**Background**

An integrator of site security needs an outdoor patrol robot on wheels for business parks, campuses and depots. It drives mapped routes, shows the control room what happens round it, speaks with people and warns with lights. Each site wants different equipment on board, so the integrator fits out a lockable box for each customer and wants to exchange it on the same base.

**Goals**

- Carry 25 kg in the locked box, including a case of 500 x 450 x 350 mm.
- Patrol for six hours on a charge, at 1.5 m/s or more on the level.
- Drive and hold on ramps of 15 degrees, and cross kerb edges of 30 mm.
- Pass a doorway 850 mm wide and turn round in a corridor of 1.4 m.
- Carry a steerable camera at least 1.3 m above the ground that can look all round; the whole stays under 1.7 m for the service van.
- Let two people exchange the box on site in 15 minutes with hand tools.
- Stop on contact with a person, and by hand.

**Constraints**

- 60 robots a year. It is a mid-priced product: cost matters, but not more than uptime.
- Mass without payload: 125 kg.
- Outdoors in rain and dust, IP54, 0 to 40 °C.
- The sites' charging docks exist. Two sprung contacts meet the robot's rear on its centre line, 180 and 229 mm above the floor. Each presses with 20 N and carries 10 A; the supply is 48 V.
- The maker is a small sheet-metal and plastics workshop. Sixty a year doesn't pay for steel moulds, and a few fitters do all the assembly by hand.

---

**What a turn in the corridor asks of the wheels**

The 1.4 m corridor settles the drive. With steered front wheels, a 550 mm wheelbase and 40 degrees of lock, the front corner sweeps a circle of about 2.5 m. Two driven wheels with castors turn on the spot, but a 125 mm castor needs 1.6 times its load as push to climb a 30 mm edge. A 280 mm wheel needs 0.8. So I take four driven 280 mm wheels that don't steer, and turn by skidding.

The price is torque. I reckon with 168 kg laden, or 412 N a wheel. A 15 degree ramp asks 168 x 9.81 x sin 15° x 0.14 / 4 = 15 N m, about 17 with rolling resistance. A turn on the spot at a friction of 1 asks 412 x 275/418 x 0.14 = 38 N m. The turn therefore sizes the drive: a 400 W servo motor with 1.27 N m and a 35:1 planetary gearbox gives about 41 N m after losses, and 80 at its peak for a wheel that carries more than its share. The gearbox is rated at 50, with peaks of 90. At 4,000 rpm, the motor's limit, the wheel would run at 1.68 m/s; I set 1.66. A spring brake of 0.7 N m on each motor holds 24.5 N m at the wheel, enough for the ramp, and stops the laden robot at about 0.42 g.

The gearbox shaft only turns the wheel. A flanged steel axle in two 6205 bearings carries it, in a turned aluminium housing.

**Thirty millimetres of kerb**

A rigid base would lift a wheel on uneven paving and lose grip just when it skids round. Each drive therefore sits on a swing arm 170 mm long, with a coil-over damper at half that radius. The spring has 100 N/mm, so the wheel feels 25, and the payload settles the robot by 2.5 mm on average, more at the rear. Travel is 9 mm down and 16 up, ending on a rubber stop. More travel would need larger arches: at full bump the tyre is less than 5 mm from its liner.

I estimate 3.3 kN on a wheel that hits the kerb at top speed; that is still to be tested. The wheel stands 90 mm outside the arm and twists it with 297 N m. Beside the pivot the arm is 67 mm wide and 10 thick: 297,000 / (0.30 x 67 x 10²) = 148 MPa of shear, or 256 equivalent. S235 would yield, so the arm is S355.

The frame is 30 mm square steel tube, sawn, drilled and welded in jigs. Walls are 2 mm, and 1.5 in the more lightly loaded top rails, ties, dock stays and outriggers. A bolted aluminium frame would be lighter, but every joint would have to stay tight under skid loads.

**A box that comes off, and shells without steel moulds**

Folded metal covers would have a seam at each corner, and each seam would need sealing. I form the large shells from ABS on simple tools: body, skirt, deck rim, hood, doors and mast. That asks for draft, 1 degree on the body, and for openings a router can reach. Flat and bent pieces are laser-cut. Small, intricate pieces are printed, since none is needed by the thousand.

The hood is one shell on an aluminium floor. ABS grows more than aluminium: over half of its 920 mm and 40 K that is about 460 x 0.000052 x 40 = 1 mm. A 3 mm bead of elastic polyurethane takes this up. The payload goes through the floor and twelve rubber cushions into the frame's tubes. Four M6 screws behind small hatches hold the box, and one 20-pole plug inside the left door connects it. Two doors open the whole rear; the post between them swings away with the left one.

**Eyes above the roof**

The camera has to look over the box, so it stands on a mast at the front, 1,439 mm up. A telescopic mast would add a drive and a sliding seal for height that nobody asked for. The spine is 60 x 60 x 2 steel tube. A sideways pull of 500 N at the head tips even the laden robot, so no one can pull harder; at its foot, 500 x 883 / 8,380 mm³ = 53 MPa, and 63 at the cable port above it.

Three small hollow-shaft actuators pan, roll and tilt the camera inside a closed dome. The 0.38 kg camera, 10 mm out of balance, asks 0.04 N m of the tilt axis, which has 0.3. Roll also carries the tilt actuator and yoke: about 0.1 N m of 0.3. Pan needs less than 0.1 of its 0.5, even on the ramp.

Bought sensors do the rest: a lidar in the mast's waist, a low laser scanner in front, ten twin ultrasonic heads, four fisheye cameras and a depth camera over the screen.

**Stopping, wiring and water**

A safety edge 508 mm wide at each end switches after 6 mm and yields 18 more. Near obstacles and in reverse the robot creeps at 0.2 m/s. Four stop buttons sit in the box, two in front and one in each side wall. A safety relay cuts brake current, motor torque and the main contactor.

The 48 V, 30 Ah battery rides in a rear drawer that closes onto a fixed plug, so no battery lead moves. Motor leads hang in loops beside the arms' pivots. Eleven leads climb inside the mast through a slit rubber seal. Four hoses take rain from the deck to the skirt. Rubber closes each wheel well at the arch and the axle, and valves underneath let out what still gets in. About 120 W of heat leave through pan, deck and walls, helped by a small fan.

Assembly runs upward: frame, drives, battery and electronics, skirt, body, deck, mast, box. For service, the rear flap gives the battery and main switch. Covers inside the locked box give the fuses, and with the box off a deck lid opens over both electronics trays.

**Against the brief**

- Payload and case: the case fits, through a door opening over 400 mm high and 600 wide. How far the 2.5 mm floor sags between its cushions under 25 kg is to be tested.
- Speed: met, 1.66 m/s against 1.5.
- Six hours: missed. 1,440 Wh allow 240 W on average, and the 12 V side alone takes 16 A, or 192 W, with everything on. Rolling at 2 N m a wheel adds 8 / 0.14 x 1.5 = 86 W, which leaves 1,440 / 278 = 5.2 hours before losses in converter and drives. So the controller must keep the screen (15 W) and all lamps (32 W) off when they aren't needed, a rule still to be written. That makes 231 W and 1,440 / 231 = 6.2 hours, but a converter of 94% efficiency alone loses the 9 W to spare, and the drives lose more.
- Ramp: missed at an abrupt foot. Drive and brakes meet 15 degrees, but there the bumper's carrier clears by less than 2 mm when empty, and the rear one touches when laden. As drawn, the foot must be eased.
- Kerb: the lowest point is 54 mm up, and 38 at full bump, so it clears. Lifting a wheel's 412 N over the edge asks 412 x 0.087 = 36 N m of its 41. Strength is to be tested. At top speed the outer wheel bearing sees 3.3 x 58.5/25 = 7.7 kN, against a static rating of 7.8, and the push along the ground takes it past that. So the route's map must mark each kerb, and the controller take it at 0.5 m/s, where the blow falls to about 3.3 x 0.5 / 1.66 = 1.0 kN. Neither is in the model yet.
- Doorway: met, 749 mm of 850 over the side cameras.
- Corridor: 1.27 m swept, which leaves 65 mm a side. How far a skid turn wanders off its centre, empty and laden, must be measured before release.
- Camera and height: met, 1,439 mm (at least 1,300) and 1,497 mm (under 1,700), panning 180 degrees each way. The light bar hides the ground for about 3 m behind the robot; the rear fisheye camera covers that.
- Box exchange: four screws and a plug; the time is to be tested. Only magnets hold the hatches, and a thief with a hex key could undo plain screws behind them. These have a coded recess that only its own key fits, so the fitters must bring that key.
- Stops: missed at the corners and along the sides. The edges leave the outer 118 mm at each side uncovered, so a corner can touch first. The sides have no edge at all, and in a turn on the spot they swing outward. Where the edges reach, stopping on contact is to be tested. Without the button in the right wall, someone on that side would have to reach round the box. Every exchange box must carry its own four.
- Mass: missed. The pieces add up to about 144 kg, and I have sized the drives for that.
- Dock: the strips lie at 180 and 229 mm and are 10 mm high. The payload sinks the tail by about 4 mm, which uses up most of the 5 above or below their middle, so contact when laden is to be tested. The 4 mm² leads and 16 A fuse suit the 10 A, and the brakes hold 700 N against the contacts' 40. But a 48 V LiFePO4 pack needs about 54 V or more to fill, and no charger is drawn. The buyer must say what voltage the docks reach; if it is only 48, a step-up charger has to go in.
- IP54 and 0 to 40 °C: to be tested.
- Cost: not costed.

**Next**

None of this is in the model below yet, and all of it holds up its release.

1. Carry both safety edges round the corners to the wheels. Their rails have to pass the drain outlets in the skirt's corners, and doorway and swept width need checking again. The wheels and the sides between them need a way to sense contact too.
2. Raise the bumper carriers' fronts. On the ramp, weight shifts to the lower wheels and sinks that end further; this sag has to be worked out, and the safety edges may have to rise too.
3. Fit a larger, heavier battery. A patrol measured with screen and lamps off decides its capacity, and it must still pass the rear flap.
4. Ask the buyer whether 144 kg will do, with the larger battery on top; no single piece would save 19.
5. Ask the buyer what voltage the docks reach, and add a step-up charger if it is only 48.
6. Mark the kerbs in the route's map, and write the controller's rules for kerb speed, screen and lamps.

design.py (build123d, millimetres) builds the pieces and their assembly, and ends with product, the parts list, where each made piece names the folder of its shop programs. Its other words: bodies: what moves as one, the first standing still; joins: how the copies of a body hold; joints: a tree, each at 0 in the pose drawn; stops: copies that meet at the end of a range; loops: pins that close a linkage; couples: gears, screws, belts and cables; rolls: how it runs on the floor; springs: their two ends; cables: drawn only; order: each copy with the way it comes from, and how far; show: about six seconds of the product at work; along: threaded on before the wire is fixed; slings: cloth or cord fast to two bodies; carries: the load of its use; yearly: how many are made in a year; spec: the ratings, loads, sizes and flows of such a product; drives: what moves each axis; tools: tool points with their payload. Part 1 of 6:

FILE: design.py
"""Wheeled security patrol robot: skid-steered base, equipment box, mast and camera head. x forward, y left, z up."""
import math
from functools import cache

from build123d import *


def sin(angle):
    return math.sin(math.radians(angle))


def cos(angle):
    return math.cos(math.radians(angle))


def tan(angle):
    return math.tan(math.radians(angle))


# ---------------------------------------------------------------- sizes: outside
SIDES = (1, -1)
WALL, GAP, BOND = 3, 1, 0.15  # formed shells, the seams between them, and the glue line at a trimmed edge
GLUE_GAP = 3  # elastic polyurethane wherever a long plastic shell meets aluminium: 40 K shear it by 30%
AXLE_X, AXLE_Z, WHEEL_Y = 275, 140, 315
TYRE_D, TYRE_W, TYRE_SHOULDER, TYRE_GROOVES = 280, 100, 22, 12

HALF_L, HALF_W, END_R, CORNER_R = 572, 372, 1100, 140  # plan of the base at its seam
SILL_Z, SEAM_Z, BODY_DRAFT = 160, 450, 1
SKIRT_Z, SKIRT_INSET, SKIRT_DRAFT, SKIRT_R = 85, 6, 14, 25
ARCH_R, ARCH_Z, WELL_Y = 162, AXLE_Z, 256
BAND_Z, BAND_END_R, TAIL_END_X, FRONT_BAND_Y = 380, 30, -345, 345
FLAP_Y, FLAP_Z, FLAP_R = 198, 272, 25
SCAN_Y, SCAN_Z, SCAN_R = 190, 192, 25  # slot of the low scanner
SIDE_EYE_Z, SIDE_EYE_D, BAND_EYE_Z, BAND_EYE_D = 404, 46, 412, 42
CLUSTER_Y, CLUSTER_Z, CLUSTER_W, CLUSTER_H = 113, 416, 120, 42
FLAP_LOCK = (-165, 358)
CONTACT_Z, CONTACT_L, CONTACT_H, CONTACT_T, CONTACT_PITCH = (180, 229), 110, 10, 10, 80
SONAR_D, SONAR_PITCH, SONAR_Z, SONAR_X, SONAR_REAR_Z, SONAR_FRONT_Z, SONAR_CORNER = 22, 24, 190, 86, 255, 222, 54
BUMPER_X, BUMPER_Z, BUMPER_R, BUMPER_Y, BUMPER_W, BUMPER_H = 620, 98, 900, 254, 38, 28
OUTLET_D, OUTLET_Z, OUTLET_CORNER = 10, 110, 42  # a hole in each corner of the skirt

RIM_Z, RIM_TOP, RIM_W, RIM_R, RIM_DRAFT = 452, 500, 32, 18, 3
NOSE_Z, NOSE_Y, NOSE_R, NOSE_SLOPE, NOSE_BACK_X, DECK_CORNER_R = 582, 247, 90, 80, 524, 135
NOSE_JOINT = 560  # the formed rim ends here, and a printed cap is bonded on flush
DECK_Z, DECK_T, DECK_LAP = RIM_TOP - WALL - GLUE_GAP, 2.5, 14

BOX_Z, BOX_REAR, BOX_FRONT, BOX_Y = 503, -533, 386, 342
BOX_END_R, BOX_REAR_R, BOX_FRONT_R, BOX_EDGE_R = 1050, 78, 25, 13
REAR_LEAN, SIDE_LEAN, FRONT_LEAN = 3, 2.5, 4.5
ROOF_X, ROOF_Z, ROOF_ACROSS_R, ROOF_ALONG_R = 200, 1058, 1300, 12000
BAY_X, BAY_Y, BAY_R, BAY_LEAN = 317, 168, 18, 1  # bay in the box for the mast
DOOR_Z, DOOR_TOP, DOOR_EAVE, DOOR_EAVE_Y, DOOR_GAP = 527, 1016, 975, 310, 3
HINGE_X, HINGE_GAP, HINGE_AT, HINGE_L, HINGE_D = -401, 5, (84, 404), 42, 9
DOOR_LOCK = (-39, 777)
STOP_X, STOP_Y, STOP_Z = -320, 246, 880  # a stop button on each side of the mast, and one in each side wall beside the doors
RESET_Z, RELEASE_Z = 790, 740  # in the front wall, left of the mast
HATCH_X, HATCH_W, HATCH_H = (-316, 248), 72, 102
BEACON_X, BEACON_Z, BEACON_L, BEACON_W, BEACON_H = -340, 1062, 290, 140, 80
BEACON_END_R, BEACON_TOP_R, BEACON_CORNER_R = 170, 350, 20
ANTENNA_X, ANTENNA_Z, ANTENNA_D = -48, 1062, 152

MAST_X, MAST_REAR, MAST_Y, MAST_TAPER, MAST_DRAFT, MAST_REAR_R = 418, 322, 158, 2.6, 2, 68
SPLIT_X, SPLIT_LEAN, SPLIT_R = NOSE_BACK_X - WALL, 3, 35  # where the black shell meets the white one
FACE_X, FACE_Z, FACE_LEAN, FACE_EDGE_R = 568, 666, 4, 18
CAP_Z, CAP_H, CAP_SLOPE, SHOULDER_R, CAP_SEAM_X = 1210, 50, 16, 75, 484
SCREEN_AT, SCREEN_W, SCREEN_H, SLOT_AT, SLOT_W, SLOT_H = 208, 228, 304, 412, 196, 32
LEDGE_W, LEDGE_H, LEDGE_T = 284, 20, 18
GRILLES, GRILLE_PITCH, GRILLE_D = ((427, 1094, 7), (440, 818, 6)), 9, 4
NECK_D, NECK_BORE, NECK_Z, NECK_TOP = 110, 90, 1160, 1268
DOME_Z, DOME_R, DOME_FOOT, DOME_WALL = 1385, 157, 1305, 2.5
DOME_SIDE_R, DOME_SHOULDER_R, DOME_TOP_R, DOME_BLEND = 130, 90, 245, 10
SHELL_SCREW_BACK, RIB_Z, CAP_SCREW_Y, CAP_SCREW_Z = 17.5, (700, 1069), (-85, 0, 85), 1175
RIM_SHEET, BEAD_D, RIM_LIP_D, RIM_HALF_W = 2, 152, 170, 44  # 6 inch split rim
BEAD_STRETCH, BEAD_SQUEEZE = 1, 1.5  # the tyre's bore is so much under its seat, and each bead so much wider than the rim
HUB_D, HUB_T, HUB_BOSS_D, HUB_H, PILOT_D = 102, 7, 54, 22, 40
WHEEL_PCD, WHEEL_BOLTS = 84, 8
DISH_TOP, DISH_D, HEAD_FLOOR_D, HEAD_FLOOR_T, DOME_PCD, NECK_PCD = 1300, 252, 206, 3, 230, 100
CROSS_Z, CROSS_T, CROSS_L, CROSS_W, GROMMET_H = 1324, 3, 50, 112, 22
SERVO_D, SERVO_BORE, SERVO_PCD, PAN_L, SERVO_L, HORN_T, HORN_PCD = 35, 8, 22, 45, 20, 6, 43
CAMERA_Z, CAMERA_L, CAMERA_W, CAMERA_H = 1439, 78, 66, 64
GIMBAL_ARM_W, GIMBAL_T, YOKE_X, YOKE_H = 20, 5, -56, 20

# ---------------------------------------------------------------- sizes: inside
TUBE, TUBE_WALL, LIGHT_WALL, TUBE_R = 30, 2, 1.5, 3  # EN 10305-5 square tube; the light one where neither wheels nor mast bear on it
RIVET_NUT_D, RIVET_NUT_L, BUMPER_NUT_D, BUMPER_NUT_L, PORT_D = 7, 9, 11, 13, 24
FRAME_X, RAIL_Y, RAIL_END, STAY_Z, STAY_L = 465, 223, 520, 345, 75
FOOT_Z, LOW_Z, TOP_Z = SKIRT_Z + WALL + TUBE / 2, 245, DECK_Z - DECK_T - TUBE / 2
FRAME_END, FRAME_SIDE, SHELF_Z = FRAME_X + TUBE / 2, RAIL_Y + TUBE / 2, LOW_Z + TUBE / 2
ARM_L, ARM_R, ARM_FLAT, ARM_NOSE, ARM_T, ARM_Y, ARM_DROOP, ARM_BUMP = 170, 63, 60, 54, 10, 220, 3, 5.5  # at full bump 5 mm are left between tyre and arch
BUFFER_D, BUFFER_H, PAD_T = 30, 15, 5  # the arm meets its rubber bump stop after 10 of its 16 mm
ARM_GAP_X, ARM_GAP_Y, GUARD_Z = 120, 200, 56  # opening in the skirt under a swing arm, and the bottom of its guard
PIVOT_X, PIVOT_D, PIVOT_L, PIVOT_TUBE_D, HANGER_T = AXLE_X - ARM_L, 16, 120, 30, 6  # ISO 7379 shoulder screw 16 x 120
PIVOT_Y, WEB_Z = FRAME_SIDE + HANGER_T - PIVOT_L, 176
BUSH_D, BUSH_L, BUSH_FLANGE, END_PLAY = 20, 20, 2, 0.3
SHOCK_ARM, SHOCK_Y, SHOCK_L, SHOCK_EYE_D, SHOCK_EYE_W, FORK_W, LUG_T = 85, 177, 125, 18, 19, 20, 5  # each eye floats in a welded fork of two lugs or two levers
SHOCK_BOLT_D, SHOCK_BOLT_L, SHOCK_THREAD, SHOCK_THREAD_L, SHOCK_NUT_H = 8, FORK_W + 2 * LUG_T, 6, 11, 6  # ISO 7379 shoulder screw 8 x 30
SHOCK_X, SHOCK_OUT, SHOCK_IN = PIVOT_X + SHOCK_ARM, SHOCK_ARM * sin(ARM_DROOP), SHOCK_ARM * sin(ARM_BUMP)
SHOCK_RESERVE, TOWER_L, TOWER_Z = 3, 50, AXLE_Z + SHOCK_L + TUBE  # the damper has stroke left when the bump stop is used up
SPRING_D, SPRING_WIRE, SPRING_COILS, SPRING_L, SPRING_FREE, SPRING_SEAT = 42, 6.5, 4, 70, 76, 26
HOUSING_D, HOUSING_SPIGOT, HOUSING_FLANGE, HOUSING_PCD, HOUSING_FLANGE_T, HOUSING_END = 72, 86, 120, 102, 8, 301
BEARING_BORE, BEARING_D, BEARING_W, BEARING_Y = 25, 52, 15, (249, 274)  # 6205-2RS
CLIP_Y, CLIP_D, CLIP_GROOVE, SEAL_D, SEAL_W = BEARING_Y[1] + BEARING_W, 55, 2.15, 32, 7  # DIN 472 52 x 2, DIN 3760 32 x 52 x 7
AXLE_END, AXLE_FLANGE_D, AXLE_FLANGE_T, SOCKET_L, RELIEF_D = 232, 98, 10, 30, 22.6
SHAFT_D, SHAFT_L, SPLINE_D, SPLINE_MODULE, SPLINE_TEETH = 14, 35, 16, 0.8, 18  # motor shaft; gearbox shaft DIN 5480 16 x 0.8 x 18
GEAR_PILOT, GEAR_PCD, GEAR_FLANGE_T, MOTOR_W, MOTOR_PILOT, MOTOR_PCD, MOTOR_FLANGE_T = 60, 75, 10, 60, 50, 70, 8
MOTOR_Y, BRAKE_Y, ENCODER_Y, MOTOR_END = 138, 70, 38, 12
CARRIER_T, PAN_T, PAN_GLUE, TRAY_T, MOUNT_H, BEARER_T = 6, 1.5, 2, 3, 15, 5
LINER_END, LINER_DRAFT, LINER_GAP, NOTCH_R, SHIELD_D, SHIELD_PRESS = 338, 1, 2, HOUSING_D / 2 + 3, 142, 0.3
TAPE_W, TAPE_T, SKIRT_TOP = 6, 3, SILL_Z - 2  # foam tape on the skirt, squeezed by a third
BATTERY_X, BATTERY_L, BATTERY_W, BATTERY_H = -322, 295, 195, 150
DRAWER_X, DRAWER_Y, DRAWER_Z, DRAWER_T = (-520, -165), 104, 280, 2
SLIDE_X, SLIDE_Z, SLIDE_L, SLIDE_H, SLIDE_T, SLIDE_TRAVEL = -290, 304, 400, 45, 13, 420
SPINE, SPINE_R, SPINE_FOOT_T, SPINE_TOP_T, LIDAR_X = 60, 4, 8, 5, 507
FLOOR_T, FLANGE_H, CUSHION_D, CUSHION_T, HOOP, HOOP_R, HOOP_Z, HOOP_X = 2.5, 25, 24, 15, 20, 70, 985, (-240, 170)
POCKET_D, ANCHOR_T, ANCHOR_AT, HATCH_PIN = 30, 6, 50, (7, -5)
STILE_W, STILE_T, STILE_L, STILE_AT = 14, 10, 420, 34
DOOR_RIB_Z, DOOR_RIB_W, DOOR_SWING, CHECK_Y, CHECK_L, CHECK_T, CHECK_AT = (550, 940), 22, 110, 174, 330, 1.2, 40
LOCK_D, LOCK_FLATS, LOCK_GRIP, LOCK_PLATE_T, FLAP_PIVOT_Y, FLAP_PIVOT_DEPTH, BACKING_T = 19, 16, 23, 2, 162, 12, 1.5
LID_X, LID_Y, LID_T, LID_LAP, LID_FOAM, LID_RISE = (-171, 316), 213, 2, 20, 8, 5  # service lid; on its foam it stands higher than the deck's rim
LID_SPACER_D, FUSE_X, FUSE_Y, COVER_LAP = 8, (-5, 185), (-176, -42), 14  # opening in the lid over all the fuses
GASKET_T, GASKET_SET = 1, 0.8  # flat gasket, free and fitted
DRAIN_R, HOSE_BORE, HOSE_BEND, TAIL_L, OUTLET_L = 70, 7, 35, 16, 9
CUP_D, CUP_MOUTH, CUP_T, CUP_NECK_D, CUP_NECK_L, CUP_FOAM, CUP_Z = 34, 18, 4, 12, 8, 6, DECK_Z - DECK_T - 4
FAN_AT, FAN_W, FAN_H, FAN_BORE, FAN_PITCH = (405, -115), 80, 25, 76, 71.5
BOARD_L, BOARD_W, BOARD_T, BOARD_AT, STANDOFF_H = 100, 80, 2, (154, -128), 10


# ---------------------------------------------------------------- helpers
def level(z):
    return Plane.XY.offset(z)


def across(x):
    """Sketch plane (y, z) at x, facing forward."""
    return Plane.YZ.offset(x)


def lengthwise(y):
    """Sketch plane (x, z) at y, facing right."""
    return Plane.XZ.offset(-y)


def grid(dx, dy, x=0, y=0):
    return list(dict.fromkeys((x + i * dx / 2, y + j * dy / 2) for i in SIDES for j in SIDES))


def ring(d, count, start=0, x=0, y=0):
    return [(x + d / 2 * cos(start + 360 * k / count), y + d / 2 * sin(start + 360 * k / count)) for k in range(count)]


def block(x0, x1, y0, y1, z0, z1, r=0, mode=Mode.ADD, on=Plane.XY):
    """Feature: a block between limits, its upright edges rounded by r."""
    with BuildSketch(on.offset(min(z0, z1))) as outline:
        with Locations(((x0 + x1) / 2, (y0 + y1) / 2)):
            RectangleRounded(abs(x1 - x0), abs(y1 - y0), r) if r else Rectangle(abs(x1 - x0), abs(y1 - y0))
    extrude(outline.sketch, amount=abs(z1 - z0), mode=mode)


def bosses(d, z0, z1, at=((0, 0),), on=Plane.XY, mode=Mode.ADD):
    """Feature: round bosses from z0 to z1 at points of a plane."""
    with BuildSketch(on.offset(min(z0, z1))) as outline:
        with Locations(*at):
            Circle(d / 2)
    extrude(outline.sketch, amount=abs(z1 - z0), mode=mode)


def holes(d, z0, z1, at=((0, 0),), on=Plane.XY):
    """Feature: holes from z0 to z1 at points of a plane."""
    bosses(d, z0, z1, at, on, Mode.SUBTRACT)


def figure(corners, on=Plane.XY):
    """Sketch of a polygon; a corner (u, v, r) is rounded by r."""
    turn = sum(a[0] * b[1] - a[1] * b[0] for a, b in zip(corners, [*corners[1:], corners[0]]))
    with BuildSketch(on) as outline:
        Polygon(*[c[:2] for c in (corners if turn > 0 else corners[::-1])], align=None)
        for u, v, r in (c for c in corners if len(c) == 3):
            fillet(outline.vertices().sort_by_distance((u, v, 0))[0], r)
    return outline.sketch


def both_ways(half):
    """The corners of a figure that is symmetric about its second axis."""
    return [*half, *[(-c[0], *c[1:]) for c in reversed(half)]]


def turned(profile, mode=Mode.ADD):
    """Feature: a profile of (diameter, z) revolved about Z."""
    revolve(figure([(c[0] / 2, *c[1:]) for c in profile], Plane.XZ), Axis.Z, mode=mode)


def folded(path, t, r, on):
    """Section of bent sheet, t thick to the left of the path, with inside radius r."""
    points = [Vector(*p) for p in path]
    ways = [(b - a).normalized() for a, b in zip(points, points[1:])]
    near, far = [], []
    for p, a, b in zip(points, [ways[0], *ways], [*ways, ways[-1]]):
        q = p + Vector(-a.Y - b.Y, a.X + b.X) * (t / (1 + a.dot(b)))
        turn = a.cross(b).Z
        near.append((p.X, p.Y, r + t * (turn > 0)) if abs(turn) > 1e-6 else (p.X, p.Y))
        far.append((q.X, q.Y, r + t * (turn < 0)) if abs(turn) > 1e-6 else (q.X, q.Y))
    return figure(near + far[::-1], on)


def drafted(low, high):
    """The solid between two plans, with true planes between their straight sides."""
    faces = Solid.make_loft([low.face().outer_wire(), high.face().outer_wire()], ruled=True).faces()
    return Solid(Shell([Face(Wire.make_polygon([e @ 0 for e in f.outer_wire().order_edges()]))
                        if all(e.length - (e @ 1 - e @ 0).length < 1e-6 for e in f.edges()) else f for f in faces]))


# ---------------------------------------------------------------- skin of the base
CORNER_Y = HALF_W - CORNER_R
END_ANGLE = math.degrees(math.asin(CORNER_Y / (END_R - CORNER_R)))
CORNER_X = HALF_L - END_R + (END_R - CORNER_R) * cos(END_ANGLE)


def base_plan(inset, z):
    """Plan of the base: straight sides, bowed ends, round corners."""
    r = CORNER_R - inset
    with BuildSketch(level(z)) as plan:
        with BuildLine():
            for end in SIDES:
                def at(angle, side):
                    return end * (CORNER_X + r * cos(angle)), end * side * (CORNER_Y + r * sin(angle))
                ThreePointArc(at(90, -1), at(45, -1), at(END_ANGLE, -1))
                ThreePointArc(at(END_ANGLE, -1), (end * (HALF_L - inset), 0), at(END_ANGLE, 1))
                ThreePointArc(at(END_ANGLE, 1), at(45, 1), at(90, 1))
                Line(at(90, 1), (-end * CORNER_X, end * (HALF_W - inset)))
        make_face()
    return plan.sketch


def body_inset(z):
    return (SEAM_Z - z) * tan(BODY_DRAFT)


@cache
def body_skin(depth, z0=SILL_Z - 10, z1=SEAM_Z + 10):
    """The solid inside the body's outer face, or inside a face that lies depth under it."""
    with BuildPart() as skin:
        add(drafted(*[base_plan(depth + body_inset(z), z) for z in (z0, z1)]))
    return skin.part


def on_body(centre, r, angle, z):
    """Plane on the body's outer face, z outward and y up."""
    r -= body_inset(z)
    return Plane((centre[0] + r * cos(angle), centre[1] + r * sin(angle), z), (-sin(angle), cos(angle), 0), (cos(angle), sin(angle), -tan(BODY_DRAFT)))


def on_side(side, x, z):
    return on_body((x, 0), HALF_W, 90 * side, z)


def on_end(end, y, z):
    angle = math.degrees(math.asin(y / END_R))
    return on_body((end * (HALF_L - END_R), 0), END_R, angle if end > 0 else 180 - angle, z)


def on_corner(end, side, angle, z):
    return on_body((end * CORNER_X, side * CORNER_Y), CORNER_R, side * (angle if end > 0 else 180 - angle), z)


def upright(plane):
    return Plane(plane.origin, plane.y_dir, plane.z_dir)


SONARS = [on_end(-1, 0, SONAR_REAR_Z), on_end(1, 0, SONAR_FRONT_Z),
          *[upright(on_corner(end, side, SONAR_CORNER, SONAR_Z)) for end in SIDES for side in SIDES],
          *[upright(on_side(side, end * SONAR_X, SONAR_Z)) for end in SIDES for side in SIDES]]
SONAR_HEADS = grid(SONAR_PITCH, 0)
SIDE_EYES = [on_side(side, 0, SIDE_EYE_Z) for side in SIDES]
CONTACTS = [on_end(-1, 0, z) for z in CONTACT_Z]
SLEEVE_D, SLEEVE_HOLE = 8, 8.2  # a brass sleeve round each contact screw
OVER = SEAM_Z + 20  # cut-outs run out above the seam
TAIL_SPLIT = (-515, 335)  # x and y at which the cuts from the side and from the rear overlap


def arch_outline(end, r=ARCH_R):
    with BuildSketch() as outline:
        with Locations((end * AXLE_X, ARCH_Z)):
            Circle(r)
    return outline.sketch


def tail_outline(x=TAIL_SPLIT[0]):
    """End of the rear band, seen from the side."""
    return figure([(x, OVER), (x, BAND_Z), (TAIL_END_X, BAND_Z, BAND_END_R), (TAIL_END_X, OVER)])


def rear_outline():
    """Rear band and service opening, seen from the rear."""
    return figure(both_ways([(FLAP_Y, FLAP_Z, FLAP_R), (FLAP_Y, BAND_Z), (TAIL_SPLIT[1], BAND_Z), (TAIL_SPLIT[1], OVER)]))


def front_outline(inset=0):
    return figure(both_ways([(FRONT_BAND_Y - inset, BAND_Z + inset, BAND_END_R - inset), (FRONT_BAND_Y - inset, OVER)]))


def scan_outline():
    return figure(both_ways([(SCAN_Y, SILL_Z - 20), (SCAN_Y, SCAN_Z, SCAN_R)]))


def body_wall(z0=SILL_Z, z1=SEAM_Z, outer=0, inner=WALL):
    """Feature: a belt of the body's wall."""
    add(body_skin(outer, z0, z1))
    add(body_skin(inner), mode=Mode.SUBTRACT)


BODY_HOLES = [*[(plane, SONAR_D + 0.5, SONAR_HEADS) for plane in SONARS], *[(plane, 25, [(0, 0)]) for plane in SIDE_EYES],
              *[(plane, SLEEVE_HOLE, grid(CONTACT_PITCH, 0)) for plane in CONTACTS]]


def make_body():
    with BuildPart() as part:
        body_wall()
        for outline in (arch_outline(1), arch_outline(-1), tail_outline()):
            extrude(Plane.XZ * outline, amount=HALF_W + 10, both=True, mode=Mode.SUBTRACT)
        extrude(across(-CORNER_X) * rear_outline(), amount=-200, mode=Mode.SUBTRACT)
        for outline in (front_outline(), scan_outline()):
            extrude(across(CORNER_X) * outline, amount=200, mode=Mode.SUBTRACT)
        for plane, d, at in BODY_HOLES:
            holes(d, -10, 2, at, plane)
    return part.part


def make_front_band():
    with BuildPart() as part:
        body_wall(BAND_Z - 5)
        extrude(across(CORNER_X) * front_outline(BOND), amount=200, mode=Mode.INTERSECT)
        holes(25, -10, 2, on=on_end(1, 0, BAND_EYE_Z))
    return part.part


@cache
def skirt_skin(depth, top=SILL_Z):
    with BuildPart() as skin:
        loft([base_plan(SKIRT_INSET + depth / cos(SKIRT_DRAFT) + (SILL_Z - z) * tan(SKIRT_DRAFT), z) for z in (SKIRT_Z + depth, top)], ruled=True)
        fillet(skin.edges().group_by(Axis.Z)[0], SKIRT_R - depth)
    return skin.part


def wheel_gap(end, side):
    """Opening in the skirt for a wheel and its swing arm, seen from below; the well foot stands on its edge."""
    half = [(ARM_GAP_X, ARM_GAP_Y, 12), (ARM_GAP_X, WELL_Y + 4, 2), (ARCH_R - 2, WELL_Y + 4, 12), (ARCH_R - 2, HALF_W + 15)]
    return figure([(end * AXLE_X + c[0], side * c[1], *c[2:]) for c in both_ways(half)])


def skirt_inset(z):
    return SKIRT_INSET + (SILL_Z - z) * tan(SKIRT_DRAFT)


def on_skirt(above, z):
    """Plane on the skirt at z, under a plane on the body's seam; z outward."""
    out = Vector(above.z_dir.X, above.z_dir.Y).normalized()
    return Plane(above.origin - out * skirt_inset(z) + (0, 0, z - SEAM_Z), above.x_dir, out - (0, 0, tan(SKIRT_DRAFT)))


def pan_opening():
    """Opening in the skirt's floor, where the inside air meets the belly pan."""
    return figure(both_ways([(PAN_X - PAN_LAP, s * (PAN_Y - PAN_LAP), 20) for s in (-1, 1)]))


PAN_X, PAN_Y, PAN_LAP = FRAME_X - 30, 195, 20
OUTLETS = [on_skirt(on_corner(end, side, OUTLET_CORNER, SEAM_Z), OUTLET_Z) for end in SIDES for side in SIDES]
DRAINS = grid(2 * (CORNER_X + DRAIN_R * cos(OUTLET_CORNER)), 2 * (CORNER_Y + DRAIN_R * sin(OUTLET_CORNER)))
BUMPER_LEAD = (110, BUMPER_Z + BUMPER_H / 2)
LEAD_SEALS = [on_skirt(on_end(end, end * BUMPER_LEAD[0], SEAM_Z), BUMPER_LEAD[1] + 6) for end in SIDES]  # for the bumpers' leads
SKIRT_HOLES = [(plane, OUTLET_D + 0.2, [(0, 0)]) for plane in OUTLETS + LEAD_SEALS]


def make_skirt():
    with BuildPart() as part:
        add(skirt_skin(0, SKIRT_TOP))
        add(skirt_skin(WALL), mode=Mode.SUBTRACT)
        for end in SIDES:
            for side in SIDES:
                extrude(wheel_gap(end, side), amount=OVER, mode=Mode.SUBTRACT)
        extrude(pan_opening(), amount=OVER, mode=Mode.SUBTRACT)
        for d, at in SPACER_HOLES:
            holes(d, SKIRT_Z, SKIRT_Z + WALL, at)
        for plane, d, at in SKIRT_HOLES:
            holes(d, -10, 5, at, plane)
    return part.part


def nose_outline(depth, z0, z1, y=HALF_W + 20):
    """Top of the deck rim, seen from the front: it sweeps up to the mast's waist."""
    corner = NOSE_Y - (NOSE_R + depth) * tan(NOSE_SLOPE / 2)
    z = RIM_TOP - depth
    return figure(both_ways([(y, z0), (y, z), (corner, z, NOSE_R + depth), (corner - (z1 - z) / tan(NOSE_SLOPE), z1)]))


@cache
def rim_skin(depth, z0=RIM_Z - 10, z1=NOSE_Z + 10):
    back = NOSE_BACK_X - 90
    with BuildPart() as crest:
        extrude(across(back) * nose_outline(depth, z0, z1), amount=200)
        block(-HALF_L - 20, back, -HALF_W - 20, HALF_W + 20, z0, RIM_TOP - depth)
    with BuildPart() as skin:
        loft([base_plan(depth + (z - RIM_Z) * tan(RIM_DRAFT), z) for z in (z0 - 1, z1 + 1)], ruled=True)
        add(crest.part, mode=Mode.INTERSECT)
        walls = [f for f in skin.faces() if abs(f.normal_at().Z - sin(RIM_DRAFT)) < 0.001]
        edges = [e for f in walls for e in f.edges() if e.bounding_box().min.Z > z0 + 1 and e.center().Z < z1 - 0.1]
        fillet(edges, RIM_R - depth)
    return skin.part


def deck_opening():
    with BuildSketch() as outline:
        add(base_plan(RIM_W, 0))
        Rectangle(HALF_L, 2 * HALF_W, align=(Align.MIN, Align.CENTER), mode=Mode.SUBTRACT)
        y = HALF_W - RIM_W
        add(figure([(0, -y), (NOSE_BACK_X, -y, DECK_CORNER_R), (NOSE_BACK_X, y, DECK_CORNER_R), (0, y)]))
    return outline.sketch


def make_deck_rim():
    with BuildPart() as part:
        add(rim_skin(0))
        add(rim_skin(WALL, RIM_Z - 12, NOSE_Z + 12), mode=Mode.SUBTRACT)
        block(-HALF_L - 5, HALF_L + 5, -HALF_W - 5, HALF_W + 5, RIM_Z, NOSE_JOINT, mode=Mode.INTERSECT)
        extrude(deck_opening(), amount=NOSE_Z + 20, mode=Mode.SUBTRACT)
    return part.part


def make_nose_cap():
    with BuildPart() as part:
        block(NOSE_BACK_X, HALF_L, -NOSE_Y, NOSE_Y, NOSE_JOINT + BOND, NOSE_Z)
        add(rim_skin(0), mode=Mode.INTERSECT)
        add(rim_skin(4 * WALL), mode=Mode.SUBTRACT)
    return part.part


NOSE_BACK_Y, NOSE_TIP = HALF_W - RIM_W - DECK_CORNER_R, 26


def make_nose_back():
    foot = DECK_Z + GLUE_GAP
    with BuildPart() as part:
        extrude(across(SPLIT_X) * nose_outline(0, foot, NOSE_Z), amount=WALL)
        block(0, HALF_L, -NOSE_BACK_Y, NOSE_BACK_Y, 0, NOSE_Z, mode=Mode.INTERSECT)
        extrude(across(SPLIT_X) * nose_outline(WALL + BOND, RIM_Z, NOSE_Z), amount=WALL)  # tips that close the wedge under the rim's sweep
        block(0, HALF_L, -NOSE_BACK_Y - NOSE_TIP, NOSE_BACK_Y + NOSE_TIP, foot, NOSE_Z, mode=Mode.INTERSECT)
    return part.part


def make_deck_bead():  # bonds and seals rim and nose back on the deck
    y = NOSE_BACK_Y + NOSE_TIP
    with BuildPart() as part:
        extrude(base_plan(RIM_W - DECK_LAP, DECK_Z), amount=GLUE_GAP + 2)
        extrude(deck_opening(), amount=NOSE_Z, mode=Mode.SUBTRACT)
        split(bisect_by=across(SPLIT_X + DECK_LAP), keep=Keep.BOTTOM)
        add(rim_skin(WALL, RIM_Z - 12, NOSE_Z + 12), mode=Mode.INTERSECT)
        block(SPLIT_X, NOSE_BACK_X, -y, y, DECK_Z + GLUE_GAP, NOSE_Z, mode=Mode.SUBTRACT)
        block(SPLIT_X, NOSE_BACK_X + GAP, -y, y, DECK_Z, DECK_Z + GLUE_GAP)
    return part.part


def bumper_plan(front, back):
    """Plan of what lies between two depths behind the front bumper's face."""
    with BuildSketch() as plan:
        with Locations((BUMPER_X - BUMPER_R, 0)):
            Circle(BUMPER_R - front)
            Circle(BUMPER_R - back, mode=Mode.SUBTRACT)
        Rectangle(2 * HALF_L, 2 * BUMPER_Y, align=(Align.MIN, Align.CENTER), mode=Mode.INTERSECT)
    return plan.sketch


def make_bumper():
    """Safety edge. It is bonded by its back, and all steel lies behind it."""
    with BuildPart() as part:
        extrude(level(BUMPER_Z) * bumper_plan(0, BUMPER_W), amount=BUMPER_H)
        fillet(part.edges().filter_by(Axis.Z).group_by(Axis.X)[1], 22)
        back = min(part.faces().filter_by(GeomType.CYLINDER), key=lambda f: f.distance_to((0, 0, BUMPER_Z)))
        fillet([e for e in part.edges().filter_by(Plane.XY) if e not in back.edges()], 12)
    return part.part


# ---------------------------------------------------------------- skin of the box
def box_plan(depth, z):
    """Plan of the box: a bowed rear, and a bay for the mast in front."""
    rise = z - BOX_Z
    y = BOX_Y - depth - rise * tan(SIDE_LEAN)
    front = BOX_FRONT - depth - rise * tan(FRONT_LEAN)
    bay_x, bay_y = BAY_X - depth - rise * tan(BAY_LEAN + 1), BAY_Y + depth + rise * tan(BAY_LEAN)
    angle = math.degrees(math.asin((BOX_Y - BOX_REAR_R) / (BOX_END_R - BOX_REAR_R)))
    r = BOX_REAR_R - depth
    cx, cy = BOX_REAR + BOX_END_R - (BOX_END_R - BOX_REAR_R) * cos(angle) + rise * tan(REAR_LEAN), y - r
    outer, lip, inner = BOX_FRONT_R - depth, BAY_R - depth, BAY_R + depth
    with BuildSketch(level(z)) as plan:
        with BuildLine():
            ThreePointArc((cx - r * cos(angle), cy + r * sin(angle)), (cx - r - cy * tan(angle / 2), 0), (cx - r * cos(angle), -cy - r * sin(angle)))
            Line((bay_x, inner - bay_y), (bay_x, bay_y - inner))
            for s in SIDES:
                RadiusArc((cx - r * cos(angle), s * (cy + r * sin(angle))), (cx, s * y), s * r)
                Line((cx, s * y), (front - outer, s * y))
                RadiusArc((front - outer, s * y), (front, s * (y - outer)), s * outer)
                Line((front, s * (y - outer)), (front, s * (bay_y + lip)))
                RadiusArc((front, s * (bay_y + lip)), (front - lip, s * bay_y), s * lip)
                Line((front - lip, s * bay_y), (bay_x + inner, s * bay_y))
                RadiusArc((bay_x + inner, s * bay_y), (bay_x, s * (bay_y - inner)), -s * inner)
        make_face()
    return plan.sketch


@cache
def roof_skin(depth=0):
    """All that lies under the roof, which is crowned both ways."""
    r, half = ROOF_ACROSS_R - depth, 20
    low = ROOF_Z - ROOF_ACROSS_R
    axis = Axis((ROOF_X, 0, ROOF_Z - ROOF_ALONG_R), (0, 1, 0))
    with BuildSketch(across(ROOF_X)) as section:
        with BuildLine():
            arc = Bezier((r * sin(half), low + r * cos(half)), (0, low + r / cos(half)), (-r * sin(half), low + r * cos(half)), weights=[1, cos(half), 1])
            Polyline(arc @ 1, (-r * sin(half), BOX_Z - 100), (r * sin(half), BOX_Z - 100), arc @ 0)
        make_face()
    with BuildPart() as skin:
        revolve(section.sketch.rotate(axis, -6), axis, 9)
    return skin.part


@cache
def box_skin(depth, z0=BOX_Z):
    with BuildPart() as skin:
        add(drafted(box_plan(depth, z0), box_plan(depth, ROOF_Z + 5)))
        add(roof_skin(depth), mode=Mode.INTERSECT)
        fillet(skin.faces().sort_by(Axis.Z)[-1].edges(), BOX_EDGE_R - depth)
    return skin.part


@cache
def box_wall():
    with BuildPart() as part:
        add(box_skin(0))
        add(box_skin(WALL, BOX_Z - 10), mode=Mode.SUBTRACT)
    return part.part


def hinge_x(z):
    return HINGE_X + (z - BOX_Z) * tan(REAR_LEAN)


def on_box(side, x, z=BOX_Z):
    """Plane on the outer face of the box's side, z outward and y up."""
    return Plane((x, side * (BOX_Y - (z - BOX_Z) * tan(SIDE_LEAN)), z), (-side, 0, 0), (0, side, tan(SIDE_LEAN)))


def door_outline(grow, y=BOX_Y + 20):
    """Both doors, seen from the rear; their top follows the roof's crown."""
    blend = 0.8  # share of the width that the crown takes; the rest levels out
    drop = DOOR_TOP - DOOR_EAVE
    top, eave, low = DOOR_TOP + grow, DOOR_EAVE + grow, DOOR_Z - grow
    knee = (blend * DOOR_EAVE_Y, top - blend * drop)
    with BuildSketch() as outline:
        with BuildLine():
            ThreePointArc(knee, (0, top), (-knee[0], knee[1]))
            for s in SIDES:
                TangentArc((s * DOOR_EAVE_Y, eave), (s * knee[0], knee[1]), tangent=(-s, 0))
            Polyline((-DOOR_EAVE_Y, eave), (-y, eave), (-y, low), (y, low), (y, eave), (DOOR_EAVE_Y, eave))
        make_face()
    return outline.sketch


def behind_hinge(shift, z0=BOX_Z - 10, z1=ROOF_Z, x=-HALF_L):
    """All that lies behind the hinge line, seen from the side."""
    return figure([(x, z0), (hinge_x(z0) + shift, z0), (hinge_x(z1) + shift, z1), (x, z1)])


def jamb_outline(reach=75):
    """The door opening's end, seen from the side."""
    low, high = DOOR_Z - DOOR_GAP, DOOR_EAVE + DOOR_GAP
    return figure([(hinge_x(low) - reach, low), (hinge_x(low) + HINGE_GAP, low, 8), (hinge_x(high) + HINGE_GAP, high, 8), (hinge_x(high) - reach, high)])


def hatch_outline(x, inset=0):
    return Pos(x, BOX_Z) * figure(both_ways([(HATCH_W / 2 - inset, -10), (HATCH_W / 2 - inset, HATCH_H - inset, 8)]))


def grip_outline():
    """Finger notch under the door sill."""
    return figure(both_ways([(50, BOX_Z - 10), (50, BOX_Z + 7, 8)]))


def on_front(y, z):
    """Plane on the outer face of the box's front wall, z outward and y up."""
    return Plane((BOX_FRONT - (z - BOX_Z) * tan(FRONT_LEAN), y, z), (0, 1, 0), (cos(FRONT_LEAN), 0, sin(FRONT_LEAN)))


STOP_BUTTONS = [*[on_front(side * STOP_Y, STOP_Z) for side in SIDES], *[on_box(side, STOP_X, STOP_Z) for side in SIDES]]
BUTTONS = [on_front(STOP_Y, RESET_Z), on_front(STOP_Y, RELEASE_Z), *STOP_BUTTONS]


def make_hood():
    with BuildPart() as opening:
        extrude(across(-HALF_L) * door_outline(DOOR_GAP), amount=250, dir=(1, 0, 0))
        extrude(Plane.XZ * behind_hinge(-20), amount=HALF_W, both=True, mode=Mode.INTERSECT)
        extrude(Plane.XZ * jamb_outline(), amount=HALF_W, both=True)
    with BuildPart() as part:
        add(box_wall())
        add(opening.part, mode=Mode.SUBTRACT)
        extrude(across(-HALF_L) * grip_outline(), amount=100, mode=Mode.SUBTRACT)
        for x in HATCH_X:
            extrude(Plane.XZ * hatch_outline(x), amount=HALF_W, both=True, mode=Mode.SUBTRACT)
        for plane in BUTTONS:
            holes(22.5, -10, 2, on=plane)  # IEC 60947-5-1 panel hole
        for d, at in ROOF_PATTERNS:  # for the leads and fastenings of light bar and antenna
            holes(d, ROOF_Z - 40, ROOF_Z + 5, at)
    return part.part


def door(side):
    with BuildPart() as part:
        add(box_wall())
        block(-HALF_L, -AXLE_X, side * DOOR_GAP / 2, side * HALF_W, 0, ROOF_Z, mode=Mode.INTERSECT)
        extrude(across(-HALF_L) * door_outline(0), amount=250, dir=(1, 0, 0), mode=Mode.INTERSECT)
        extrude(Plane.XZ * behind_hinge(-HINGE_GAP), amount=HALF_W, both=True, mode=Mode.INTERSECT)
    return part.part


def make_left_door():
    return door(1)


@cache
def on_door(y, z):
    return on_rear(box_skin(0), y, z)


def lock_outline(play=0):
    """The 19 x 16 double-D cut-out of a cam lock."""
    with BuildSketch() as outline:
        Circle((LOCK_D - play) / 2)
        Rectangle(LOCK_FLATS - play, 2 * LOCK_D, mode=Mode.INTERSECT)
        fillet(outline.vertices(), 4)
    return outline.sketch


def door_lock_outline():
    return Plane(on_door(*DOOR_LOCK).offset(-WALL / 2).origin, (0, 1, 0), (1, 0, 0)) * lock_outline()


def make_right_door():
    with BuildPart() as part:
        add(door(-1))
        extrude(door_lock_outline(), amount=10, both=True, mode=Mode.SUBTRACT)
    return part.part


# ---------------------------------------------------------------- skin of the mast and the head
def split_x(z):
    return SPLIT_X - (z - NOSE_Z) * tan(SPLIT_LEAN)


def mast_y(x, z, way=1):
    """Half width of the black shell (way 1) or the white one (way -1); both narrow away from the line where they meet."""
    return MAST_Y - (z - NOSE_Z) * tan(MAST_TAPER) + way * (x - split_x(z)) * tan(MAST_DRAFT)


def cap_z(x):
    return CAP_Z - (x - MAST_X) * tan(CAP_SLOPE)


def on_mast(side, x, z):
    """Plane on the outer face of the black shell's side, z outward and y up."""
    along = Vector(1, side * tan(MAST_DRAFT), 0)
    up = Vector(0, side * (mast_y(x, z + 1) - mast_y(x, z)), 1)
    return Plane((x, side * mast_y(x, z), z), along * -side, up.cross(along) * side)


def mast_plan(depth, z, front, way=1):
    rear = MAST_REAR + depth
    half = [(rear, mast_y(rear, z, way) - depth), (front, mast_y(front, z, way) - depth)]
    return figure([*half, *[(x, -y) for x, y in reversed(half)]], level(z))


@cache
def mast_skin(depth, z0=DECK_Z - 10, z1=NECK_TOP, front=HALF_L + 20, way=1):
    with BuildPart() as skin:
        add(drafted(mast_plan(depth, z0, front, way), mast_plan(depth, z1, front, way)))
        fillet([e for e in skin.edges().group_by(Axis.X)[0] if z0 + 1 < e.center().Z < z1 - 1], MAST_REAR_R - depth)
    return skin.part


def meeting(x, z, lean, top):
    """Where a line that leans back from (x, z) meets the slope that is top high on the mast's axis."""
    rise = (top - (x - MAST_X) * tan(CAP_SLOPE) - z) / (1 - tan(lean) * tan(CAP_SLOPE))
    return x - rise * tan(lean), z + rise


def mast_back_outline(z=DECK_Z + GAP):
    """The black shell, seen from the side."""
    rear, crest = MAST_REAR - 15, MAST_REAR + WALL + 1
    return figure([(rear, z), (SPLIT_X, z), (SPLIT_X, NOSE_Z), (*meeting(SPLIT_X, NOSE_Z, SPLIT_LEAN, CAP_Z - CAP_H), SPLIT_R),
                   *[(x, cap_z(crest) - CAP_H) for x in (crest, rear)]])


def shell_screw_x(z):
    return split_x(z) - SHELL_SCREW_BACK


def on_rear(skin, y, z):
    """Plane on a skin's rear face, z outward and x to the left."""
    point, normal = min(skin.find_intersection_points(Axis((0, y, z), (1, 0, 0))), key=lambda hit: hit[0].X)
    return Plane(point, normal.cross(Vector(0, 0, 1)), normal)


SHELL_SCREWS = [on_mast(side, shell_screw_x(z), z) for z in RIB_Z for side in SIDES]
CAP_SCREWS = [on_rear(mast_skin(0), y, CAP_SCREW_Z) for y in CAP_SCREW_Y]
MAST_HOLES = [*[(plane, 4, [(0, 0)]) for plane in SHELL_SCREWS + CAP_SCREWS],
              *[(on_mast(side, x, z), GRILLE_D, [((i - (n - 1) / 2) * GRILLE_PITCH, (j - (n - 1) / 2) * GRILLE_PITCH) for i in range(n) for j in range(n)])
                for x, z, n in GRILLES for side in SIDES]]


def make_mast_back():
    with BuildPart() as part:
        add(mast_skin(0))
        add(mast_skin(WALL, DECK_Z - 12, NECK_TOP + 2, HALF_L + 22), mode=Mode.SUBTRACT)
        extrude(Plane.XZ * mast_back_outline(), amount=HALF_W, both=True, mode=Mode.INTERSECT)
        for plane, d, at in MAST_HOLES:
            holes(d, -6, 2, at, plane)
    return part.part


@cache
def hood_of_mast(depth, way, z0=FACE_Z):
    """The white skin that runs up the mast's front and over its top."""
    x = FACE_X - depth / cos(FACE_LEAN) - (z0 - FACE_Z) * tan(FACE_LEAN)
    top, rear = CAP_Z - depth / cos(CAP_SLOPE), MAST_REAR - 15
    with BuildPart() as skin:
        add(mast_skin(depth, way=way))
        side_view = figure([(rear, z0), (x, z0), (*meeting(x, z0, FACE_LEAN, top), SHOULDER_R - depth), (rear, top + cap_z(rear) - CAP_Z)], Plane.XZ)
        extrude(side_view, amount=HALF_W, both=True, mode=Mode.INTERSECT)
        edges = [e for e in skin.edges() if abs((e @ 0).Y + (e @ 1).Y) > 1 or e.center().X < MAST_X]
        fillet([e for e in edges if e.center().Z > z0 + 1 and (e.center().X > MAST_X or e.center().Z > NECK_Z)], FACE_EDGE_R - depth)
    return skin.part


FACE = Plane((FACE_X, 0, FACE_Z), (0, 1, 0), (cos(FACE_LEAN), 0, sin(FACE_LEAN)))


def screen_outline(grow=0):
    return figure(both_ways([(SCREEN_W / 2 + grow, SCREEN_AT + s * (SCREEN_H / 2 + grow), 6 + grow) for s in (-1, 1)]))


def slot_outline(grow=0):
    with BuildSketch() as outline:
        with Locations((0, SLOT_AT)):
            SlotOverall(SLOT_W + 2 * grow, SLOT_H + 2 * grow)
    return outline.sketch


def face_windows():
    """Windows of the screen and the depth camera, seen from the front."""
    return [Pos(0, FACE_Z - at * (1 - cos(FACE_LEAN))) * outline for at, outline in ((SCREEN_AT, screen_outline()), (SLOT_AT, slot_outline()))]


def white_wall(way):
    """Feature: the white shell of the mast, front and cap in one."""
    add(hood_of_mast(0, way))
    add(hood_of_mast(WALL, way, FACE_Z - 10), mode=Mode.SUBTRACT)
    extrude(Plane.XZ * mast_back_outline(), amount=HALF_W, both=True, mode=Mode.SUBTRACT)


def make_mast_front():
    with BuildPart() as part:
        white_wall(-1)
        split(bisect_by=across(CAP_SEAM_X), keep=Keep.TOP)
        for outline in face_windows():
            extrude(across(SPLIT_X) * outline, amount=FACE_X - SPLIT_X, dir=(1, 0, 0), mode=Mode.SUBTRACT)
    return part.part


def cap_outline(grow):
    """The cap, seen from the side, and so much more."""
    rear, crest, front = MAST_REAR - 15, MAST_REAR + WALL + 1, CAP_SEAM_X + grow
    return figure([(front, NECK_TOP), (rear, NECK_TOP), *[(x, cap_z(max(x, crest)) - CAP_H - grow) for x in (rear, crest, front)]], Plane.XZ)


def cap_band(outer, inner, start, end):
    """A band between two depths under the white skin, from start to end past the cap's edge."""
    with BuildPart() as band:
        add(hood_of_mast(outer, 1))
        add(hood_of_mast(inner, 1, FACE_Z - 10), mode=Mode.SUBTRACT)
        for grow, mode in ((end, Mode.INTERSECT), (start, Mode.SUBTRACT)):
            extrude(cap_outline(grow), amount=HALF_W, both=True, mode=mode)
    return band.part


CAP_LIP, CAP_LIP_T = 7, 2


def make_mast_cap():
    inner = WALL + GAP + CAP_LIP_T
    with BuildPart() as lugs:  # for the black shell's top screws
        for plane in CAP_SCREWS:
            block(-7, 7, -3, 7, -WALL - 11, 0, on=plane)
            block(-7, 7, -18, 0, -WALL - 11, GAP - inner, on=plane)
        add(mast_skin(WALL + 0.2), mode=Mode.INTERSECT)
    with BuildPart() as part:
        white_wall(1)
        split(bisect_by=across(CAP_SEAM_X - GAP / 2), keep=Keep.BOTTOM)
        add([cap_band(WALL - GAP, inner, -CAP_LIP, -GAP), cap_band(WALL + GAP, inner, -2 * GAP, CAP_LIP), lugs.part])  # a lip inside both shells
        holes(NECK_D + 1, NECK_Z, NECK_TOP, [(MAST_X, 0)])
        for plane in CAP_SCREWS:
            holes(2.8, -WALL - 11, -WALL, on=plane)
    return part.part


def make_cap_seal():  # 1.5 mm foam in the 1 mm between the cap's lip and the shells
    return cap_band(WALL - 0.25, WALL + GAP + 0.25, GAP / 2, CAP_LIP - GAP / 2)

LAP_T, LAP_BACK, LAP_FRONT, LAP_L = 1.5, 25, 22, 426


def on_seam(side, z):
    """Frame inside the seam of the mast's shells: z up it on the left and down it on the right, x forward, y outward."""
    low, high = (Vector(split_x(h), side * (mast_y(split_x(h), h) - WALL), h) for h in (z, z + 1))
    along = (high - low).normalized() * side
    return Plane(low, Vector(0, side, tan(MAST_TAPER)).cross(along), along)


def make_seam_lap():
    """Bonded in the white shell and screwed to both ribs with the black one, it holds the white shell and covers the seam from behind"""
    frame = on_seam(1, sum(RIB_Z) / 2)
    with BuildPart() as part:
        path = [(x, -abs(x) * tan(MAST_DRAFT)) for x in (LAP_FRONT, 0, -LAP_BACK)]
        extrude(folded(path, LAP_T, 2, Plane.XY), amount=LAP_L / 2, both=True)
        for plane in SHELL_SCREWS[::2]:
            holes(4, -10, 0, on=Plane(frame.location.inverse() * plane.location))
    return part.part


def make_neck_collar():
    slope = Plane((MAST_X, 0, CAP_Z), (0, 1, 0), (sin(CAP_SLOPE), 0, cos(CAP_SLOPE)))
    with BuildPart() as part:
        for rise, flare in ((1, 8), (4, 4.5), (10, 1.6)):
            with BuildSketch(Plane(slope.origin + (0, 0, rise), slope.x_dir, slope.z_dir)):
                Ellipse(NECK_D / 2 + flare, NECK_D / 2 / cos(CAP_SLOPE) + flare)
        loft()
        extrude(part.faces().filter_by(GeomType.PLANE).sort_by(Axis.Z)[0], amount=1, dir=(0, 0, -1))
        holes(NECK_D + 0.4, NECK_Z, NECK_TOP, [(MAST_X, 0)])
    return part.part


@cache
def dome_skin(depth, foot=DOME_FOOT):
    """Half the head about its own middle: three blended arcs, revolved by half a turn."""
    side_x = DOME_R - DOME_SIDE_R
    shoulder = (side_x + (DOME_SIDE_R - DOME_SHOULDER_R) * cos(DOME_BLEND), (DOME_SIDE_R - DOME_SHOULDER_R) * sin(DOME_BLEND))
    crown = math.degrees(math.acos(shoulder[0] / (DOME_TOP_R - DOME_SHOULDER_R)))
    low = math.degrees(math.asin((foot - DOME_Z) / (DOME_SIDE_R - depth)))
    with BuildPart() as skin:
        with BuildSketch(Plane((0, 0, 0), (0, -1, 0), (-1, 0, 0))):
            with BuildLine():
                first = CenterArc((side_x, 0), DOME_SIDE_R - depth, low, DOME_BLEND - low)
                CenterArc(shoulder, DOME_SHOULDER_R - depth, DOME_BLEND, crown - DOME_BLEND)
                last = CenterArc((0, shoulder[1] - (DOME_TOP_R - DOME_SHOULDER_R) * sin(crown)), DOME_TOP_R - depth, crown, 90 - crown)
                Polyline(last @ 1, (0, foot - DOME_Z), first @ 0)
            make_face()
        revolve(axis=Axis.Z, revolution_arc=180)
    return skin.part


def make_dome_half():
    with BuildPart() as part:
        add(dome_skin(0))
        add(dome_skin(DOME_WALL, DOME_FOOT - 10), mode=Mode.SUBTRACT)
    return part.part


# ---------------------------------------------------------------- lamps, service flap and fittings of the base
def corner_zone(side, y, x, z0, z1, low_r=0, high_r=0, grow=0):
    """The room round a rear corner from y on the end to x on the side, and so much more."""
    y, x, z0, z1 = y - grow, x + grow, z0 - grow, z1 + grow
    with BuildPart() as zone:
        ends = [(x, z, r + grow) if r else (x, z) for z, r in ((z0, low_r), (z1, high_r))]
        extrude(figure([(-HALF_L - 5, z0), *ends, (-HALF_L - 5, z1)], lengthwise(side * y)), amount=200, dir=(0, side, 0))
    return zone.part


def red_zone(side, grow=0):
    with BuildPart() as zone:
        add(corner_zone(side, CORNER_Y - 2, TAIL_END_X - 5, BAND_Z + 3, SEAM_Z - 3, BAND_END_R - 4, 4, grow))
        add(corner_zone(side, FLAP_Y, TAIL_END_X - 34, BAND_Z + 22, SEAM_Z - 22, 8, 8, -grow), mode=Mode.SUBTRACT)
    return zone.part


def amber_zone(side, grow=0):
    return corner_zone(side, CORNER_Y + 8, TAIL_END_X - 45, BAND_Z + 27, SEAM_Z - 27, 3, 3, grow)


LAMP_DEPTH, LENS_T, LENS_PLAY = 16, 8, 0.25  # each lens lies on its pocket's floor, and glue fills the play round it


def tail_housing(side):
    with BuildPart() as pockets:
        add([red_zone(side, LENS_PLAY), amber_zone(side, LENS_PLAY)])
        add(body_skin(LENS_T), mode=Mode.SUBTRACT)
    with BuildPart() as part:
        add(body_skin(0, BAND_Z - 5, SEAM_Z))
        extrude(base_plan(LAMP_DEPTH, 0), amount=OVER, mode=Mode.SUBTRACT)
        add(corner_zone(side, FLAP_Y + GAP, TAIL_END_X, BAND_Z, OVER, BAND_END_R), mode=Mode.INTERSECT)
        add(pockets.part, mode=Mode.SUBTRACT)
        for angle in range(22, 90, 12):  # a light well for each LED
            holes(9, -LAMP_DEPTH - 2, 1 - LENS_T, [(0, z) for z in (-22.5, 0, 22.5)], on_corner(-1, side, angle, (BAND_Z + SEAM_Z) / 2))
    return part.part


def lens(zone):
    with BuildPart() as part:
        body_wall(BAND_Z, inner=LENS_T)
        add(zone, mode=Mode.INTERSECT)
    return part.part


def make_left_tail_housing():
    return tail_housing(1)


def make_right_tail_housing():
    return tail_housing(-1)


def make_left_red_lens():
    return lens(red_zone(1))


def make_right_red_lens():
    return lens(red_zone(-1))


def make_left_amber_lens():
    return lens(amber_zone(1))


def make_right_amber_lens():
    return lens(amber_zone(-1))


LED_ARC = 76


def make_tail_leds():
    r = CORNER_R - LAMP_DEPTH
    with BuildPart() as part:
        section = figure([(r - 2, BAND_Z), (r, BAND_Z), (r, SEAM_Z - GAP), (r - 2, SEAM_Z - GAP)], Plane.XZ)
        revolve(section.rotate(Axis.Z, -LED_ARC / 2), Axis.Z, LED_ARC)
        block(r - 10, r - 1, -7, 7, BAND_EYE_Z - 5, BAND_EYE_Z + 5)
    return part.part


FLAP = on_end(-1, 0, BAND_Z)
FLAP_BOW, FLAP_HALF = END_R - body_inset(BAND_Z), FLAP_Y - 1.5


def on_flap(y, z):
    """Plane on the flap's outer face, in the flap's own frame."""
    angle = math.degrees(math.asin(-y / FLAP_BOW))
    return Plane((FLAP_BOW * sin(angle), z - BAND_Z, FLAP_BOW * (cos(angle) - 1)), (cos(angle), 0, -sin(angle)), (sin(angle), 0, cos(angle)))


def bowed(depth, t, half, z0, z1, r=0):
    """Feature: a sheet rolled to the bow of the rear, its lower corners rounded by r."""
    angle, axis = math.degrees(math.asin(half / FLAP_BOW)), Axis((0, 0, -FLAP_BOW), (0, 1, 0))
    with BuildPart() as sheet:
        section = figure([(z - BAND_Z, -d) for z, d in ((z0, depth), (z1, depth), (z1, depth + t), (z0, depth + t))], Plane.YZ)
        revolve(section.rotate(axis, -angle), axis, 2 * angle)
        if r:
            fillet(sheet.edges().filter_by(GeomType.LINE).group_by(Axis.Y)[0], r)
    add(sheet.part)


def lamp_openings():
    """Feature: openings for both lamp clusters and the rear camera."""
    for side in SIDES:
        block(-CLUSTER_W / 2 + 4, CLUSTER_W / 2 - 4, -CLUSTER_H / 2 + 4, CLUSTER_H / 2 - 4, -12, 2, 16, Mode.SUBTRACT, on_flap(side * CLUSTER_Y, CLUSTER_Z))
    holes(25, -10, 2, on=on_flap(0, BAND_EYE_Z))


def make_flap_panel():
    with BuildPart() as part:
        bowed(0, WALL, FLAP_HALF, FLAP_Z + 1.5, BAND_Z, FLAP_R - 1)
        extrude(on_flap(*FLAP_LOCK) * lock_outline(), amount=10, both=True, mode=Mode.SUBTRACT)
    return part.part


def make_flap_band():
    with BuildPart() as part:
        bowed(0, WALL, FLAP_HALF, BAND_Z, SEAM_Z - GAP)
        lamp_openings()
    return part.part


def make_flap_backing():
    with BuildPart() as part:
        bowed(WALL, BACKING_T, FLAP_HALF - 13, FLAP_Z + 8, SEAM_Z - 5, FLAP_R - 10)
        lamp_openings()
        extrude(on_flap(*FLAP_LOCK) * lock_outline(), amount=10, both=True, mode=Mode.SUBTRACT)
    return part.part


def make_flap_seal():  # foam in the flap's seam, squeezed by a quarter to a third
    over = 0.42
    outer = [(FLAP_Y + over, FLAP_Z - over, FLAP_R), (FLAP_Y + over, BAND_Z), (FLAP_Y + GAP + over, BAND_Z), (FLAP_Y + GAP + over, OVER)]
    inner = [(FLAP_HALF - over, FLAP_Z + 1.5 + over, FLAP_R - 2), (FLAP_HALF - over, OVER)]
    with BuildPart() as part:
        body_wall(FLAP_Z - 5, SEAM_Z - GAP / 2)
        for half, mode in ((outer, Mode.INTERSECT), (inner, Mode.SUBTRACT)):
            extrude(figure(both_ways(half), across(-CORNER_X)), amount=-200, mode=mode)
    return part.part


def make_scan_window():
    with BuildPart() as part:
        bowed(WALL + BOND, BACKING_T, SCAN_Y + 12, BAND_Z, BAND_Z + SCAN_Z - SILL_Z + 12)
    return part.part


FLAP_HINGE = Plane(FLAP.location * on_flap(FLAP_PIVOT_Y, FLAP_Z).offset(-FLAP_PIVOT_DEPTH).location)
FLAP_AXIS = Plane(FLAP_HINGE.origin, FLAP_HINGE.x_dir, FLAP_HINGE.y_dir)
FLAP_KEY = Plane(FLAP.location * on_flap(*FLAP_LOCK).location)
KNUCKLE_AT, KNUCKLE_H, FLAP_PIN_D, FLAP_PIN_L = (12, 163), 10, 8, 45


def make_flap_knuckle():
    with BuildPart() as backing:
        bowed(-5, 5 + WALL + BACKING_T, FLAP_HALF, FLAP_Z, SEAM_Z)
    with BuildPart() as part:
        block(-8, 40, -9, 8, 0, KNUCKLE_H, 3)
        add(FLAP_AXIS.location.inverse() * FLAP.location * backing.part, mode=Mode.SUBTRACT)
        holes(FLAP_PIN_D + 0.4, 0, KNUCKLE_H)
    return part.part


def make_flap_pivot():
    with BuildPart() as part:
        block(-30, 30, -12, 8, -40, -2, 3)
        add(FLAP_AXIS.location.inverse() * body_skin(WALL), mode=Mode.INTERSECT)
        bosses(13, -2, KNUCKLE_AT[0])
        holes(FLAP_PIN_D + 0.1, KNUCKLE_AT[0] + KNUCKLE_H - FLAP_PIN_L, KNUCKLE_AT[0])
    return part.part


def make_flap_top_pivot():  # in the deck rim
    low, top = RIM_Z + GAP - FLAP_Z, KNUCKLE_AT[1] + FLAP_PIN_L
    with BuildPart() as part:
        block(-30, 30, -12, 8, low, top, 3)
        add(FLAP_AXIS.location.inverse() * rim_skin(WALL), mode=Mode.INTERSECT)
        bosses(13, KNUCKLE_AT[1] + KNUCKLE_H + GAP, low)
        holes(FLAP_PIN_D + 0.1, KNUCKLE_AT[1], top)
    return part.part


def make_flap_keeper():  # the flap shuts on its front, the lock's cam turns behind it
    with BuildPart() as part:
        block(24, 62, -22, 16, -LOCK_GRIP, 0, 3)
        add(FLAP_KEY.location.inverse() * body_skin(WALL), mode=Mode.INTERSECT)
    return part.part


LIP_Y, LIP_RELIEF, LIP_RELIEF_Z = LINER_END + LINER_GAP, 6.2, 96


def round_the_arch(section):
    """Feature: a section of (y, radius) swept about the centre of a right-hand arch, from sill to sill."""
    angle = math.degrees(math.acos((SILL_Z - ARCH_Z) / ARCH_R))
    revolve(figure([(-y, r) for y, r in section], Plane.YZ).rotate(Axis.Y, -angle), Axis.Y, 2 * angle)


def make_arch_lip():
    """Return of a wheel arch; it narrows toward +x, where the body's corner turns away."""
    top = ARCH_R + 10
    with BuildPart() as part:
        round_the_arch([(HALF_W, ARCH_R), (LIP_Y, ARCH_R), (LIP_Y, ARCH_R + WALL), (HALF_W, ARCH_R + WALL)])
        for way, relief in zip(SIDES, (LIP_RELIEF, 0)):
            edge = [(body_inset(ARCH_Z + z) + WALL - HALF_W + back, z) for z, back in ((0, relief), (LIP_RELIEF_Z, 0), (top, 0))]
            extrude(figure([*edge, (-HALF_W - 1, top), (-HALF_W - 1, 0)], Plane.YZ), amount=top, dir=(way, 0, 0), mode=Mode.SUBTRACT)
    return part.part


def other_hand(piece):
    with BuildPart() as part:
        mirror(piece, Plane.YZ)
    return part.part


def make_mirrored_arch_lip():
    return other_hand(make_arch_lip())
